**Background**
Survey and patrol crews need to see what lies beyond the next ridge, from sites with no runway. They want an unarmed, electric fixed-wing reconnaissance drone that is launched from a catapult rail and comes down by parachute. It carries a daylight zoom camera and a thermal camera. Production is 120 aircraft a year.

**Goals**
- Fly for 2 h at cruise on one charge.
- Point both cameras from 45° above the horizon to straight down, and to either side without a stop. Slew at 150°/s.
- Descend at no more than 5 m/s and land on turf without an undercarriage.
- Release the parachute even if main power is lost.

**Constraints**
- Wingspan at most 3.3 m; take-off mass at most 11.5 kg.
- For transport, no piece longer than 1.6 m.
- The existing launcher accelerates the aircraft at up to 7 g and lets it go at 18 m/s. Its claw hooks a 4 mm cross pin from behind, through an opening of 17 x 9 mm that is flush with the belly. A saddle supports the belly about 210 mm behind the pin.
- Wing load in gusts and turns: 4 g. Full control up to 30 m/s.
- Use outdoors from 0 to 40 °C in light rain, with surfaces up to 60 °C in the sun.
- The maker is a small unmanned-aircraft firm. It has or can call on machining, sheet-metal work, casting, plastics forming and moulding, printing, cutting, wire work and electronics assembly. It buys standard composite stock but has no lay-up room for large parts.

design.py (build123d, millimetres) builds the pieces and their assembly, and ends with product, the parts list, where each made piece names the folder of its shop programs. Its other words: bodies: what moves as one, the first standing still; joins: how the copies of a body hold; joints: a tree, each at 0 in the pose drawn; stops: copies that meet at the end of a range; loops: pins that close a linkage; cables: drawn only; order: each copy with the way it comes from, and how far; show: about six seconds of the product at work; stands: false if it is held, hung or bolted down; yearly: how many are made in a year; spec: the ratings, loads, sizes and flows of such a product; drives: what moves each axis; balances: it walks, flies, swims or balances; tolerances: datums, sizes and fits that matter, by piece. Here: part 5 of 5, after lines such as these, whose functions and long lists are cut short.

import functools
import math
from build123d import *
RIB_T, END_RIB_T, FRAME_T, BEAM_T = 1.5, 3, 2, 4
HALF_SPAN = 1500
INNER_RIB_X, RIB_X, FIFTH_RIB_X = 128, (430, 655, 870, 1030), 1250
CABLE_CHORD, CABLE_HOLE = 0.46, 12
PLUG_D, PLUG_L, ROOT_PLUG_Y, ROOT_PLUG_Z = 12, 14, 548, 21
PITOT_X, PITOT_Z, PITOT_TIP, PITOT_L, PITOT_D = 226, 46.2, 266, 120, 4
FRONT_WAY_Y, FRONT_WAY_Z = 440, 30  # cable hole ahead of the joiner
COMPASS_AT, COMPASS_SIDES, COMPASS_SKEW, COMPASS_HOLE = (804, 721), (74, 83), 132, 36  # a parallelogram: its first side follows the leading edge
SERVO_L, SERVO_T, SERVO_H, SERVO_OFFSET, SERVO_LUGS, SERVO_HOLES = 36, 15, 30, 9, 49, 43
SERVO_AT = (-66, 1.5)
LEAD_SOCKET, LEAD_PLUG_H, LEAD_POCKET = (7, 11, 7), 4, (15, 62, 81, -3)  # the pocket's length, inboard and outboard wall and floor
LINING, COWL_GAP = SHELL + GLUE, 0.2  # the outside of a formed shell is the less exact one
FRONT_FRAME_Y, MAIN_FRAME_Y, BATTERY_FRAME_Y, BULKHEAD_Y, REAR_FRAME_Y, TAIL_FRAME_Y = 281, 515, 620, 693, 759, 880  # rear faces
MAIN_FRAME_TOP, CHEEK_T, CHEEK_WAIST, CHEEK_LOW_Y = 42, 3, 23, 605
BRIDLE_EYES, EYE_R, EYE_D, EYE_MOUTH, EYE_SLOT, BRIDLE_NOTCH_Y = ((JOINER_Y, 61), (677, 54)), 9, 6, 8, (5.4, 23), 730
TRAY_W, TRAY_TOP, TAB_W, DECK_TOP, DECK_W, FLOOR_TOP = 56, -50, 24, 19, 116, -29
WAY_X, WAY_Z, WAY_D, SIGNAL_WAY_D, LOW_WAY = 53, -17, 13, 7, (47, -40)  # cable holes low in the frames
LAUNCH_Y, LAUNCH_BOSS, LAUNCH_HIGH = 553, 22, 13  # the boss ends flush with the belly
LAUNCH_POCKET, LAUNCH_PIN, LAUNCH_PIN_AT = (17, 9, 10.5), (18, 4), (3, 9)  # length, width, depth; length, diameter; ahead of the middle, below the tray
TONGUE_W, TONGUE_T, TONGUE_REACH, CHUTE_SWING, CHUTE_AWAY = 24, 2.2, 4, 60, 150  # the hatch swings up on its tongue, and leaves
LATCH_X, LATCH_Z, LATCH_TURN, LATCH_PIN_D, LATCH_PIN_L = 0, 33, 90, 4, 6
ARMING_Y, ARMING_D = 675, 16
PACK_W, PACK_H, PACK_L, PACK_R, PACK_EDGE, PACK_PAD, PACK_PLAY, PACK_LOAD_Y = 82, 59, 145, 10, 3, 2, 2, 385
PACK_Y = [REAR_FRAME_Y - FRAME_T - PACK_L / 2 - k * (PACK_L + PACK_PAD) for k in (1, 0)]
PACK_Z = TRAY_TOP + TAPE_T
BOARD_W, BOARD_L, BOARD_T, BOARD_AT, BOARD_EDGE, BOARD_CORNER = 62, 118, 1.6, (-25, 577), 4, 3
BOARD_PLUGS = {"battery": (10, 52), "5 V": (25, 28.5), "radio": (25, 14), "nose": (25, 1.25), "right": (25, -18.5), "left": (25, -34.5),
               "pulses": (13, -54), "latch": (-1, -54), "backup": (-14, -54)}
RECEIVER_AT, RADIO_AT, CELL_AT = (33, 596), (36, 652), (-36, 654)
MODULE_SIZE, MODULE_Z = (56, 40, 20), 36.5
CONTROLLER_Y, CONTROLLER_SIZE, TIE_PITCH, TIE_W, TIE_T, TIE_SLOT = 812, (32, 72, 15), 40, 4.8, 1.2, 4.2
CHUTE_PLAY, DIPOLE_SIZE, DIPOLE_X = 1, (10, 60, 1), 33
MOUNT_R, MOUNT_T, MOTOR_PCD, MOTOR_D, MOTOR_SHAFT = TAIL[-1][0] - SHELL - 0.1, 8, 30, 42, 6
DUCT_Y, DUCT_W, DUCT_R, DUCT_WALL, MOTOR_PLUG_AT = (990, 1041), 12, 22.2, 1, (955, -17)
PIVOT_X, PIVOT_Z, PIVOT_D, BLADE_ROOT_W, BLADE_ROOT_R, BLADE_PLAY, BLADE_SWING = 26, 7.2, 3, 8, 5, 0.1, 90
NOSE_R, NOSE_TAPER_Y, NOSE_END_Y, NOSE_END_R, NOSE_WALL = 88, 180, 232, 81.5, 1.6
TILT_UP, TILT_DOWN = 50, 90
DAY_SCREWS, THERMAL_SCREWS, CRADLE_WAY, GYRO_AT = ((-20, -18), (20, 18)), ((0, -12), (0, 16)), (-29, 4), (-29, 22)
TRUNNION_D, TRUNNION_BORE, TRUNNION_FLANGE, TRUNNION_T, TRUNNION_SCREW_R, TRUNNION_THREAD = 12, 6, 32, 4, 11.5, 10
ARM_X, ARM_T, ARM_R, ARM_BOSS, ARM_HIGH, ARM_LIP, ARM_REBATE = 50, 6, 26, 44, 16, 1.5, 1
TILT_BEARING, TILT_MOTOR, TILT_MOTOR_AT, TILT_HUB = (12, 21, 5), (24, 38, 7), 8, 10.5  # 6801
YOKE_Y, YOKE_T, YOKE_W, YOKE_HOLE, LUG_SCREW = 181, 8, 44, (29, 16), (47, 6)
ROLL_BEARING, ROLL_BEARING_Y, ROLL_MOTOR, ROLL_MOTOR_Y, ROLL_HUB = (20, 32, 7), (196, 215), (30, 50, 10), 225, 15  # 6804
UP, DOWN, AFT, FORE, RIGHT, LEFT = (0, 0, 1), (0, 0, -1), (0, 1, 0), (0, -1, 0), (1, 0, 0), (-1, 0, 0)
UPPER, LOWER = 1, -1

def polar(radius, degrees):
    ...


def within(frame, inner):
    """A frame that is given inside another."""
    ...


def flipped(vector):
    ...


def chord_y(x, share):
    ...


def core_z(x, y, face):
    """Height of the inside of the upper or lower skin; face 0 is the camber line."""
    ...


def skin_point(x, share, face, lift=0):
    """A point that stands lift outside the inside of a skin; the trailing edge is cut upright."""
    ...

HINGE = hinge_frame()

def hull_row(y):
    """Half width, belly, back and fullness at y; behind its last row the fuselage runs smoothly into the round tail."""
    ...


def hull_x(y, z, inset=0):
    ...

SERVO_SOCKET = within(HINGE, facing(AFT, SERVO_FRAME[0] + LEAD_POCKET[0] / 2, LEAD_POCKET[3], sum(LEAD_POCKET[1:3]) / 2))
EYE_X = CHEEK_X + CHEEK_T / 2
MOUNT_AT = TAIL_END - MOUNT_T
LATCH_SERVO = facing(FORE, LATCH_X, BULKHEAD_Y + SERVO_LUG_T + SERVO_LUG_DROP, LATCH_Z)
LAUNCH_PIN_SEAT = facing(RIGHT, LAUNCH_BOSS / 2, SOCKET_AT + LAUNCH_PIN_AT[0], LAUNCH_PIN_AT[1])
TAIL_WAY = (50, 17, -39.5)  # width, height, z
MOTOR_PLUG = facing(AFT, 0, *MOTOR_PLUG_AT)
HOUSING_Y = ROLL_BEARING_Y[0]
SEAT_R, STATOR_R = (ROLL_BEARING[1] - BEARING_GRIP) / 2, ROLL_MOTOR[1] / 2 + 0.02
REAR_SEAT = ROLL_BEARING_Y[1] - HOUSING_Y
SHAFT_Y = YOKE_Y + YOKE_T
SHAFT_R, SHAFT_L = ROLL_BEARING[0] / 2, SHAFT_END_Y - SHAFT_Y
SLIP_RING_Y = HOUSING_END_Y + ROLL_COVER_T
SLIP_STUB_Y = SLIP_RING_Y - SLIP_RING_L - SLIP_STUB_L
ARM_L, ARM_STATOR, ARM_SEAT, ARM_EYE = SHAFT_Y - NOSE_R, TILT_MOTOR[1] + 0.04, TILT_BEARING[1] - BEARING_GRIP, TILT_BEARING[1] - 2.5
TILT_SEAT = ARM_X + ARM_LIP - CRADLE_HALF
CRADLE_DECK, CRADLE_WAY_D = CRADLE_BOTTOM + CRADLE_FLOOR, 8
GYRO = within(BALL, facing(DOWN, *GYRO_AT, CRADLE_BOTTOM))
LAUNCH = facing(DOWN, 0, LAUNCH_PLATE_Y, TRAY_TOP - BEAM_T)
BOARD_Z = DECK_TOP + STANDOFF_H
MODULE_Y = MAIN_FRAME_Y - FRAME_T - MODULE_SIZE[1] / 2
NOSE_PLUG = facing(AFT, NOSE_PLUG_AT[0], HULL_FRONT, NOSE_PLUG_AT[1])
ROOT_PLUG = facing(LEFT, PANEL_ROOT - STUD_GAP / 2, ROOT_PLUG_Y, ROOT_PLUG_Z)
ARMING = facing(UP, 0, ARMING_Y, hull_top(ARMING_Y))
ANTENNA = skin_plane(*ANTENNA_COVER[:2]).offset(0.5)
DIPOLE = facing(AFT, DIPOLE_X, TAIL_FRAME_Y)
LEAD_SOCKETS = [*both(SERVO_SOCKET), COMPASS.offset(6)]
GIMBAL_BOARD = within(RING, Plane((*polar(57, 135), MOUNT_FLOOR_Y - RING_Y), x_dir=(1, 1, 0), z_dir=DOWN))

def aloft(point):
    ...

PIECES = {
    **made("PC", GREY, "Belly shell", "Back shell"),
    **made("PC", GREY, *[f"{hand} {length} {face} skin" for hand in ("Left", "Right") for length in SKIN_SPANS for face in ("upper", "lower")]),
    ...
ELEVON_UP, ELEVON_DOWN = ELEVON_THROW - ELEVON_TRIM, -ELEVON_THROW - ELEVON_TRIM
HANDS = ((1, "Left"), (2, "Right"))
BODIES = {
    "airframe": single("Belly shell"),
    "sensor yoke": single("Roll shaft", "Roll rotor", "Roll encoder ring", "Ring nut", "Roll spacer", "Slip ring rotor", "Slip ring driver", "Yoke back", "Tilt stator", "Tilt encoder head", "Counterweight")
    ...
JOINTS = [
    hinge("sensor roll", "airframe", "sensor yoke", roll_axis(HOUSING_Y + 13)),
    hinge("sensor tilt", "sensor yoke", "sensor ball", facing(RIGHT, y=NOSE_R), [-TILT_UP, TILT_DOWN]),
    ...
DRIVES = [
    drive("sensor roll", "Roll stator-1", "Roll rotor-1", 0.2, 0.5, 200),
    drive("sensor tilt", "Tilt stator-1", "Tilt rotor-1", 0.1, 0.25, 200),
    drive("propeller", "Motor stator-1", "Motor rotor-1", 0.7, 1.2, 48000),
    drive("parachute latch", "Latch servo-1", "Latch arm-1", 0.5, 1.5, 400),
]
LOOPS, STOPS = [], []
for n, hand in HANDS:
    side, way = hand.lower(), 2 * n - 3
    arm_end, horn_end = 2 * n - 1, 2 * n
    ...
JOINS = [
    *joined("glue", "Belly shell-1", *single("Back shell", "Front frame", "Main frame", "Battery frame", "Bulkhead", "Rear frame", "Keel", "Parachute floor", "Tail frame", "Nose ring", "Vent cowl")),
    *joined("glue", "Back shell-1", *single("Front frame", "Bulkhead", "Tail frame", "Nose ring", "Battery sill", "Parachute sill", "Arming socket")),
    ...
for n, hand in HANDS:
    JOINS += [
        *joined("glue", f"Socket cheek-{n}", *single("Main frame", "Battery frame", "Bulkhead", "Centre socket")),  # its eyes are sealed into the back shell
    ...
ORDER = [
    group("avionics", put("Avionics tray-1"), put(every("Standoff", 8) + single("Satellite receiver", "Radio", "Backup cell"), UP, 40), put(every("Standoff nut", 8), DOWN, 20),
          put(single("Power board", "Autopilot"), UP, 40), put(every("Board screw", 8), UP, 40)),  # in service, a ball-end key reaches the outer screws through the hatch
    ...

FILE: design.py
# Supply rails
#   21.6 V, 60 A peak: two packs in parallel, into the power module (fuse, current sensor); 6 mm2 cores
#     through the arming plug, which cuts the propeller, to the 80 A controller, and three phases through a keyed plug to the motor
#     and, ahead of the arming plug, to the power board (10 A fuse)
#   The board has five converters of 3 A each, and each voltage a plug of its own kind:
#     5 V: autopilot, which feeds satellite receiver and compass, 1 A
#     8.2 V, twice: one elevon servo each, 2.6 A peak, through the root plugs
#     12 V: radio, 0.5 A, and through nose plug and slip ring both cameras and the gyro, 0.6 A
#     12 V: through the nose plug the gimbal controller, 3 A peak; it drives the roll motor and reads its encoder
#   Latch servo, 2.6 A peak: through diodes from both 8.2 V rails and from the 7.4 V backup cell, which can give 3.5 A alone.
#     It is programmed to open when its pulses stop; the arming plug's auxiliary pole switches the cell.
#   Slip ring, 15 of 18 ways: tilt motor 3, supply 2, serial bus of tilt encoder and gyro 4, video 4, camera control 2.
#   The autopilot's pulses reach the servos through the power board; motor controller and gimbal controller have leads of their own.
#   The radio takes the better of two antennas: the patch looks down, the upright dipole in the tail all round.
RED, DARK, BLUE, ORANGE, SIGNAL = "red rubber", "black rubber", "blue rubber", "orange rubber", "grey rubber"
CORD = "#8d867b fabric"


def cable(diameter, finish, *points, body="airframe"):
    """Through the points in order; a body's name among them holds for those that follow."""
    route = []
    for point in points:
        if isinstance(point, str):
            body = point
        else:
            route.append((body, Vector(point)))
    ways = [(route[min(k + 1, len(route) - 1)][1] - route[max(k - 1, 0)][1]).normalized() for k in range(len(route))]
    return {"d": diameter, "finish": finish, "through": [[on, aloft(point), list(way)] for (on, point), way in zip(route, ways)]}


def cores(finishes, diameter, apart, *points, body="airframe"):
    """Cores side by side along one way."""
    return [cable(diameter, finish, *[Vector(p) + Vector(apart) * (k - (len(finishes) - 1) / 2) for p in points], body=body) for k, finish in enumerate(finishes)]


def two_cores(diameter, apart, *points):
    return cores((DARK, RED), diameter, apart, *points)


def servo_lead(*points, apart=(0.7, 0.7, 0.7)):
    return cores((DARK, RED, ORANGE), 1.2, apart, *points)


def motor_lead(*points, body="airframe"):
    return cores((RED, DARK, BLUE), 0.9, (0.55, 0.2, 0.7), *points, body=body)


def at_plug(name, rise=0):
    return Vector(BOARD_AT) + Vector(*BOARD_PLUGS[name], BOARD_Z + BOARD_T + 7 + rise)


def leaving(name):
    return [at_plug(name), at_plug(name, 5)]


def arriving(name):
    return leaving(name)[::-1]


def through_ribs(count):
    """From the back of the root plug through the holes of the first ribs."""
    holes = [(x + dx, chord_y(x, CABLE_CHORD) + dx / 3, core_z(x, chord_y(x, CABLE_CHORD), 0)) for x in RIB_X[:count] for dx in (-10, 13)]
    return [ROOT_PLUG.offset(-PLUG_L).origin, ROOT_PLUG.offset(-PLUG_L - 20).origin, *holes]


def to_root_socket(dy=0):
    """Over the cheek, and through the inner rib."""
    return [(EYE_X, ROOT_PLUG_Y + dy, CHEEK_WAIST + 6), (70, ROOT_PLUG_Y + dy, ROOT_PLUG_Z + 1), (INNER_RIB_X - 6, ROOT_PLUG_Y + dy, ROOT_PLUG_Z), (INNER_RIB_X + 12, ROOT_PLUG_Y + dy, ROOT_PLUG_Z),
            ROOT_PLUG.offset(PLUG_L + 15).origin, ROOT_PLUG.offset(PLUG_L).origin]


def to_left(points):
    return [flipped(point) for point in points]


def from_front_way(dy):
    return [(INNER_RIB_X + 15, FRONT_WAY_Y + dy, FRONT_WAY_Z), (68, FRONT_WAY_Y + dy, FRONT_WAY_Z), (54 + dy, 452, 37), (48 + dy, 480, 45), (46 + dy, MAIN_FRAME_Y, 46)]


def to_nose_socket(dx, dz=0):
    return [(-41 - dx, 530, 48.5 + dz), (-45 - dx, MAIN_FRAME_Y - 15, 46.5 + dz), (-52 - dx, 440, 38 + dz), (-52 - dx, 330, 38 + dz), (-42 - dx, 298, 40 + dz), NOSE_PLUG.offset(PLUG_L).origin + Vector(1.5 - dx, 0, dz)]


def phase(k):
    """From the controller to the motor's plug, with a loop that lets the motor come out of the tail."""
    way = [(5 * k, y, TAIL_WAY[2]) for y in (CONTROLLER_Y + CONTROLLER_SIZE[1] / 2, TAIL_FRAME_Y + 5)]
    loop = [(x, y - 4.6 * k, z) for x, y, z in ((20, 899, -34), (35, 904, -6), (18, 909, 26), (-20, 914, 24), (-30, 919, -6), (-12, 927, -18))]
    return [*way, *loop, MOTOR_PLUG.offset(-PLUG_L).origin + Vector(-3 * k, 0, 0)]


def in_duct(k):
    """From the socket to the motor, cut to length."""
    depth = DUCT_R + DUCT_WALL + 1.9
    return [MOTOR_PLUG.offset(PLUG_L).origin + Vector(3.6 * k, 0, 0), *[(3.6 * k, y, -r) for y, r in ((DUCT_Y[0] - 3, depth), (DUCT_Y[0] + 20, depth), (DUCT_Y[1] - 1, depth), (MOUNT_AT - 4, MOTOR_D / 2))]]


def through_arm(side, dz):
    return [(0, SLIP_STUB_Y, dz), (0, SHAFT_Y - 1, dz), (side * 4, YOKE_Y - 0.5, dz), (side * 13, YOKE_Y - 2.4, dz), (side * 36, 174, 3), (side * 53, 163, 5), (side * 63, 146, 9)]


def bridle(side, leg):
    """Spliced into its eye; it lies under tear-off tape along the shoulder, and enters the bay by the hatch's notch."""
    (eye_y, eye_z), notch_y = BRIDLE_EYES[leg], BRIDLE_NOTCH_Y + (1.6 if leg else -1.6)
    shoulder = ((708, 46), (722, 45)) if leg else ((522, 60), (580, 58.5), (640, 57), (677, 55), (706, 52), (720, 48.5))
    taped = [(hull_x(y, z, -1.8), y, z) for y, z in shoulder]
    eye = [(EYE_X + way * (3 if leg else -3), eye_y, eye_z) for way in (-1, 1)]
    turn = [(EYE_X + 4.5, eye_y + 10, eye_z - 3)] if leg else []
    return cable(3, CORD, *[(side * x, y, z) for x, y, z in [*eye, *turn, *taped, (56, notch_y, 49), (52.5, notch_y, 50), (50.5, notch_y, 47.5)]])


def under_floor(side, spread):
    """From the bulkhead down to the rear frame's notch."""
    return [(side * WAY_X, BULKHEAD_Y + 8, WAY_Z + spread), (side * (50.5 + spread / 4), 730, -29 + 1.2 * spread),
            *[(side * (LOW_WAY[0] - 1.5 + spread / 2), y, LOW_WAY[1] + 0.3 + spread) for y in (REAR_FRAME_Y - 7, REAR_FRAME_Y + 2)]]


def at_lead_plug(socket, side=0):
    width, _, height = LEAD_SOCKET
    return socket.from_local_coords((side * width / 2, 0, height + LEAD_PLUG_H / (2 if side else 1)))


def power_way(dz, *stations):
    return [(-WAY_X, y, WAY_Z + dz) for y in stations]


def from_module(k):
    """One of the two heavy cores, from the power module into the way along the left side."""
    return [(-MODULE_SIZE[0] / 2, MODULE_Y - 6 + 2.5 * k, MODULE_MID), (-41, 482 + 2.5 * k, 44), (-48, 474 + 2.5 * k, 26), (-49, 476 + 2.5 * k, 2 * k), *power_way(2.3 * k, 497, MAIN_FRAME_Y, BATTERY_FRAME_Y)]


OVER_COMPASS = skin_point(COMPASS_AT[0], CABLE_CHORD, UPPER, -8)
TO_SERVO = [*through_ribs(2), OVER_COMPASS, *through_ribs(4)[-4:]] + [HINGE.from_local_coords(p) for p in ((-100, 3, -5), (-114, 2, 26), (-116, 1, 58), (-111, 0, 70))] + [SERVO_SOCKET.from_local_coords((-LEAD_SOCKET[0] / 2, 0, 3))]
FROM_SERVO = [at_lead_plug(SERVO_SOCKET, 1), HINGE.from_local_coords((SERVO_AT[0] - SERVO_OFFSET - SERVO_L / 2, 4, 71.5))]
COMPASS_PLUG, GIMBAL_TOP = at_lead_plug(LEAD_SOCKETS[2]), GIMBAL_BOARD.offset(7).origin
MODULE_FRONT, MODULE_MID, MODULE_TOP = MODULE_Y - MODULE_SIZE[1] / 2, MODULE_Z + MODULE_SIZE[2] / 2, MODULE_Z + MODULE_SIZE[2]
CONTROLLER_FRONT, PILOT_TOP, ARMING_FOOT = CONTROLLER_Y - CONTROLLER_SIZE[1] / 2, BOARD_Z + 11, ARMING.offset(-18).origin.Z
CABLES = [
    *two_cores(4.5, (5, 0, 0), (-12, PACK_Y[0] - PACK_L / 2, -8), (-12, 448, -2), (-12, 440, 22), (-12, 452, 43), (-12, MODULE_FRONT, MODULE_MID)),
    *two_cores(4.5, (3, 0, 4), (PACK_W / 2, PACK_Y[1] - PACK_L / 2 + 3, WAY_Z), (46, 600, WAY_Z), (47, 560, WAY_Z), (47, MAIN_FRAME_Y, WAY_Z), (48, 484, -15), (49, 460, 4), (38, 448, 32), (18, 456, 45), (12, MODULE_FRONT, MODULE_MID)),
    cable(4.5, DARK, *from_module(-1), *power_way(-2.3, BULKHEAD_Y - 4), *under_floor(-1, -2.3), (-33, 768, -44), (-15, 768, -43), (-9, CONTROLLER_FRONT, -41)),
    cable(4.5, RED, *from_module(1), (-50, 655, -14), (-48, 672, -2), (-48, 675, DECK_TOP - 2), (-45, 675, 32), (-33, 675, 43), (-15, 675, 44.5), (-5.5, 675, 50), (-3, ARMING_Y, ARMING_FOOT)),
    cable(4.5, RED, (3, ARMING_Y, ARMING_FOOT), (1, 678, 49), (-10, 681, 44.5), (-33, 681, 43), (-45, 681, 32), (-48, 680, DECK_TOP - 2), (-48, 678, -2), *power_way(2.3, BULKHEAD_Y - 4), *under_floor(-1, 2.3),
          (-36, 770, -37), (-10, 767, -37), (-3, CONTROLLER_FRONT, -38)),
    *[cable(diameter, finish, *way(k)) for diameter, way in ((4.5, phase), (3.5, in_duct)) for k, finish in zip((-1, 0, 1), (RED, DARK, BLUE))],
    *two_cores(2.4, (-4, 0, 0), (-10, 502, MODULE_TOP), (-10, 510, 62), (-11, 540, 61), (-15, 612, 54), *arriving("battery")),
    cable(2, SIGNAL, (12, 502, MODULE_TOP), (12, 510, 61), (16, 522, 57), (24, 530, 44), (26, 532, PILOT_TOP)),
    cable(2, ORANGE, (8, CONTROLLER_FRONT, -38), (14, 768, -38), (36, 768, -41), *under_floor(1, -1.3)[::-1], (WAY_X, BULKHEAD_Y - 4, WAY_Z - 1.3), (50, 682, -8), (48, 682, DECK_TOP),
          (46, 682, 36), (30, 640, 48), (22, 600, 51), (31, 572, 48), (33, 562, PILOT_TOP)),
    cable(2.5, DARK, (45, 672, DECK_TOP + 13), (46, 678, 37), (50, 686, 30), (50.5, 686, DECK_TOP), (51.5, 685, -7), (WAY_X, BULKHEAD_Y - 3, WAY_Z + 1.3), *under_floor(1, 1.3), (40, 790, -37),
          (22, 860, -38), (20, TAIL_FRAME_Y + 2, -38), (28, 887, -28), (DIPOLE_X, 887, -8), DIPOLE.offset(DIPOLE_SIZE[2]).origin),
    *two_cores(1.4, (1, 1, 0), *leaving("5 V"), (7, 596, 44), (18, 570, 44), (24, 558, 39), (25, 555, PILOT_TOP)),
    cable(2.5, ORANGE, *leaving("pulses"), (-4, 526, 45), (14, 540, 44), (24, 547, 39), (26, 548, PILOT_TOP)),
    *two_cores(1.4, (1, 1, 0), *leaving("radio"), (8, 599, 48), (18, 620, 44), (25, 630, 36), (26, 632, DECK_TOP + 13)),
    cable(2, SIGNAL, (40, 562, PILOT_TOP), (41, 567, 41), (44, 600, 42), (40, 628, 37), (39, 632, DECK_TOP + 13)),
    cable(2, SIGNAL, (36, 562, PILOT_TOP), (36, 566, 39), (35, 576, 38), (35, 582, DECK_TOP + 11)),
    cable(1.4, DARK, (CELL_AT[0] - 2, CELL_AT[1] - 10, DECK_TOP + 12), (-38, 638, 40), (-38, 600, 47), (-39, 535, 45), *[p + Vector(1.2, 0, 0) for p in arriving("backup")]),
    cable(1.4, RED, (CELL_AT[0] + 2, CELL_AT[1] - 10, DECK_TOP + 12), (-32, 646, 38), (-10, 664, 46), (-2, ARMING_Y - 5, 53), (-2, ARMING_Y - 5, ARMING_FOOT)),
    cable(1.4, RED, (2, ARMING_Y - 5, ARMING_FOOT), (1, ARMING_Y - 6, 52), (-14, 650, 50), (-40, 600, 47), (-41, 535, 45), *[p + Vector(-1.2, 0, 0) for p in arriving("backup")]),
    *servo_lead(*leaving("latch"), (-26, 533, 48), (-25, 600, 50), (-16, 648, 40), (LATCH_X - SERVO_OFFSET, LATCH_SERVO.origin.Y - SERVO_H, LATCH_Z), apart=(-0.7, 0.7, 0.7)),
    *servo_lead(*leaving("left"), (-10, 542, 44), (-40, 543, 43), (-51, 546, 38), *to_left(to_root_socket(-2)), apart=(-0.7, 0.7, 0.7)),
    *servo_lead(*leaving("right"), (8, 557, 47), (36, 551, 48), (53, 548, 39), *to_root_socket()),
    cable(2, SIGNAL, (28, 538, PILOT_TOP), (24, 538, 43), (0, 548, 52), (-30, 551, 50), (-51, 551, 39), *to_left(to_root_socket(2))),
    # The leads in the wing are laid before it is closed; each ends in a plug under a cover.
    *[core for way in (TO_SERVO, FROM_SERVO) for points in (to_left(way), way) for core in servo_lead(*points, apart=(0, 0, 1.2))],
    cable(2, SIGNAL, *[p + Vector(0, 0, -3) for p in to_left(through_ribs(2))], *[COMPASS_PLUG + Vector(shift) for shift in ((90, -45, 2), (70, 20, -3), (25, 8, 4), (5, 1, 4), (0, 0, 0))]),
    cable(2.5, DARK, ANTENNA.offset(6).origin, ANTENNA.offset(14).origin + Vector(-12, 4, 0), *from_front_way(2), (52, 560, 42), (53, 610, 36), (48, 626, 35), (47, 632, DECK_TOP + 13)),
    cable(3, "clear silicone", (PITOT_X, PITOT_TIP + PITOT_L, PITOT_Z), (PITOT_X - 4, PITOT_TIP + PITOT_L + 14, PITOT_Z - 1), (190, 425, 38), *from_front_way(-2), (40, 527, 42), (38, 532, PILOT_TOP)),
    *cores((RED, DARK, DARK, ORANGE), 1.4, (0.3, 0.7, 1.2), *leaving("nose"), (-8, 572, 47), *to_nose_socket(0)),
    cable(2.5, BLUE, (32, 632, DECK_TOP + 13), (30, 628, 40), (0, 600, 54), (-36, 560, 54), *to_nose_socket(3)),
    cable(2, SIGNAL, (30, 532, PILOT_TOP), (27, 531, 46), (6, 534, 56), (-28, 536, 55), *to_nose_socket(3, 3)),
    *[bridle(side, leg) for leg in (0, 1) for side in (-1, 1)],  # without splices, tape and the link to the riser
    *[cable(diameter, finish, NOSE_PLUG.offset(-PLUG_L).origin + Vector(-dx, 0, 0), (-44 - dx, 249.5, 34), (-53 - dx, 250, 15), (-53 - dx, 250, -15), (-45 - dx, 249, -35), GIMBAL_TOP + Vector(-dx, 0, 0))
      for diameter, finish, dx in ((1.6, DARK, -2.6), (1.6, RED, -1), (1.6, SIGNAL, 0.6), (2, BLUE, 2.4))],
    *motor_lead((-31, 256, -34), (-20, 257, -18), (-8, 256, -6), (-3, SLIP_RING_Y + 2, -2)),
    cable(1.4, SIGNAL, (-29, 256, -36), (-17, 257, -20), (-5, 256, -9), (-1, SLIP_RING_Y + 2, -4)),
    cable(2, BLUE, (-36, 258, -29), (-21.5, 258, -16.5), (-11, 256.5, -3), (-4, SLIP_RING_Y + 2, 1)),
    *motor_lead((-33, 255, -32), (-22, 256, -21), (-15, 251, -15), (-14, 244, -14), (-14, ROLL_MOTOR_Y + ROLL_MOTOR[2], -14)),
    cable(1.4, SIGNAL, (-35, 255, -30), (-24, 256, -18), (-16, 251, -12), (-16.5, 245, -10), (-19, 242, -6)),
    *motor_lead(*through_arm(1, 1.5), (70, 122, 13), (71, 109, 10), (ARM_X + TILT_MOTOR_AT + TILT_MOTOR[2], 102, 6), body="sensor yoke"),
    cable(1.4, SIGNAL, *through_arm(-1, 1.8)[:-1], (-61, 146, 12), (-69, 122, 13), (-69.5, 109, 9.5), (-ARM_X - TILT_MOTOR_AT - 7, 103, 2), body="sensor yoke"),
    cable(2, BLUE, *through_arm(-1, -1), (-72, 122, 13), (-72.3, 109, 10), (-77, 100, 6), (-80, 92, 2), "sensor ball", (-73, NOSE_R, 0), (-40, NOSE_R, 0), (-25, NOSE_R, 0), body="sensor yoke"),
    *[cable(1.4, finish, (-36, NOSE_R, 0), (CRADLE_WAY[0] + dx, NOSE_R + 2, -3), (CRADLE_WAY[0] + dx, NOSE_R + CRADLE_WAY[1], -12), *end, body="sensor ball")
      for finish, dx, end in ((BLUE, 1, ((-26, 92, -23), (-16, 92, -28))), (SIGNAL, -1, ((-30, 95, -22), (-29, 105, -23), GYRO.offset(5).origin)))],
]

product = {
    "name": "Catapult-launched fixed-wing camera drone",
    "yearly": 120,
    "balances": True,
    "stands": False,
    "pieces": PIECES,
    "bodies": BODIES,
    "joins": JOINS,
    "joints": JOINTS,
    "loops": LOOPS,
    "stops": STOPS,
    "drives": DRIVES,
    "cables": CABLES,
    "tolerances": {
        "Roll housing": {"general": "ISO 2768-mK", "features": [{"at": [0, 0, z + ROLL_BEARING[2] / 2], "d": 2 * SEAT_R, "size": "JS7", "ra": 0.8} for z in (0, REAR_SEAT)]},
        "Roll shaft": {"general": "ISO 2768-mK", "features": [{"at": [0, 0, HOUSING_Y - SHAFT_Y + ROLL_BEARING[2] / 2], "d": 2 * SHAFT_R, "size": "js6", "ra": 0.8}]},
        "Trunnion": {"general": "ISO 2768-mK", "features": [{"at": [0, 0, TILT_SEAT + TILT_BEARING[2] / 2], "d": TRUNNION_D, "size": "js6", "ra": 0.8}]},
        "Yoke arm": {"general": "ISO 2768-mK", "features": [{"at": [0, 0, ARM_LIP + TILT_BEARING[2] / 2], "d": ARM_SEAT, "size": "JS7", "ra": 0.8}]},
    },
    "order": ORDER,
    "show": [
        {"move": {"left servo": ELEVON_UP, "right servo": ELEVON_UP, "sensor tilt": 45}, "seconds": 0.8},
        {"move": {"left blade": BLADE_SWING, "right blade": BLADE_SWING, "left servo": ELEVON_DOWN, "propeller": 180}, "seconds": 0.8},
        {"move": {"propeller": 1260, "sensor tilt": TILT_DOWN, "sensor roll": 60, "left servo": ELEVON_UP, "right servo": ELEVON_DOWN}, "seconds": 1.5, "steady": True},
        {"move": {"propeller": 2340, "sensor tilt": 30, "sensor roll": -120, "left servo": 0, "right servo": 0}, "seconds": 1.5, "steady": True},
        {"move": {"propeller": 2520, "left blade": 0, "right blade": 0, "sensor tilt": 0, "sensor roll": 0, "parachute latch": LATCH_TURN}, "seconds": 1},
        {"move": {"parachute hatch.turn": CHUTE_SWING}, "seconds": 0.3},
        {"move": {"parachute hatch.slide": CHUTE_AWAY}, "seconds": 0.4},
    ],
    "spec": {"size": [2 * HALF_SPAN, None, None], "grams": 10000, "volts": 21.6, "watts": 260, "run_hours": 2, "use": "outdoor", "rpm": 8000,
             # Launch at 7 g: the pin's push, the couple of lip and saddle that takes its 57 N m, and the two packs' share.
             "loads": [*[{"on": "Launch pin-1", "newtons": newtons, "way": list(way), "at": aloft(within(LAUNCH, LAUNCH_PIN_SEAT.offset(-LAUNCH_BOSS / 2)).origin - Vector(way) * LAUNCH_PIN[1] / 2)}
                         for newtons, way in ((790, FORE), (280, DOWN))],
                       {"on": "Rear frame-1", "newtons": 280, "way": list(UP), "at": aloft((0, REAR_FRAME_Y - FRAME_T / 2, LINING - hull_row(REAR_FRAME_Y)[1]))},
                       {"on": "Rear frame-1", "newtons": 190, "way": list(AFT), "at": aloft((0, REAR_FRAME_Y - FRAME_T, PACK_Z + PACK_H / 2))},
                       *[{"on": f"Socket cheek-{n}", "newtons": newtons, "way": [0, *polar(1, angle)], "at": aloft(((2 * n - 3) * EYE_X, y, z + EYE_D / 2))}
                         for n, _ in HANDS for (y, z), newtons, angle in zip(BRIDLE_EYES, (750, 300), (30, 90))],
                       {"on": "Cradle-1", "newtons": 150, "way": list(DOWN), "at": aloft((0, NOSE_R, CRADLE_DECK))},
                       *[{"joint": f"{hand.lower()} servo", "newton_metres": 0.32} for _, hand in HANDS]]},
}
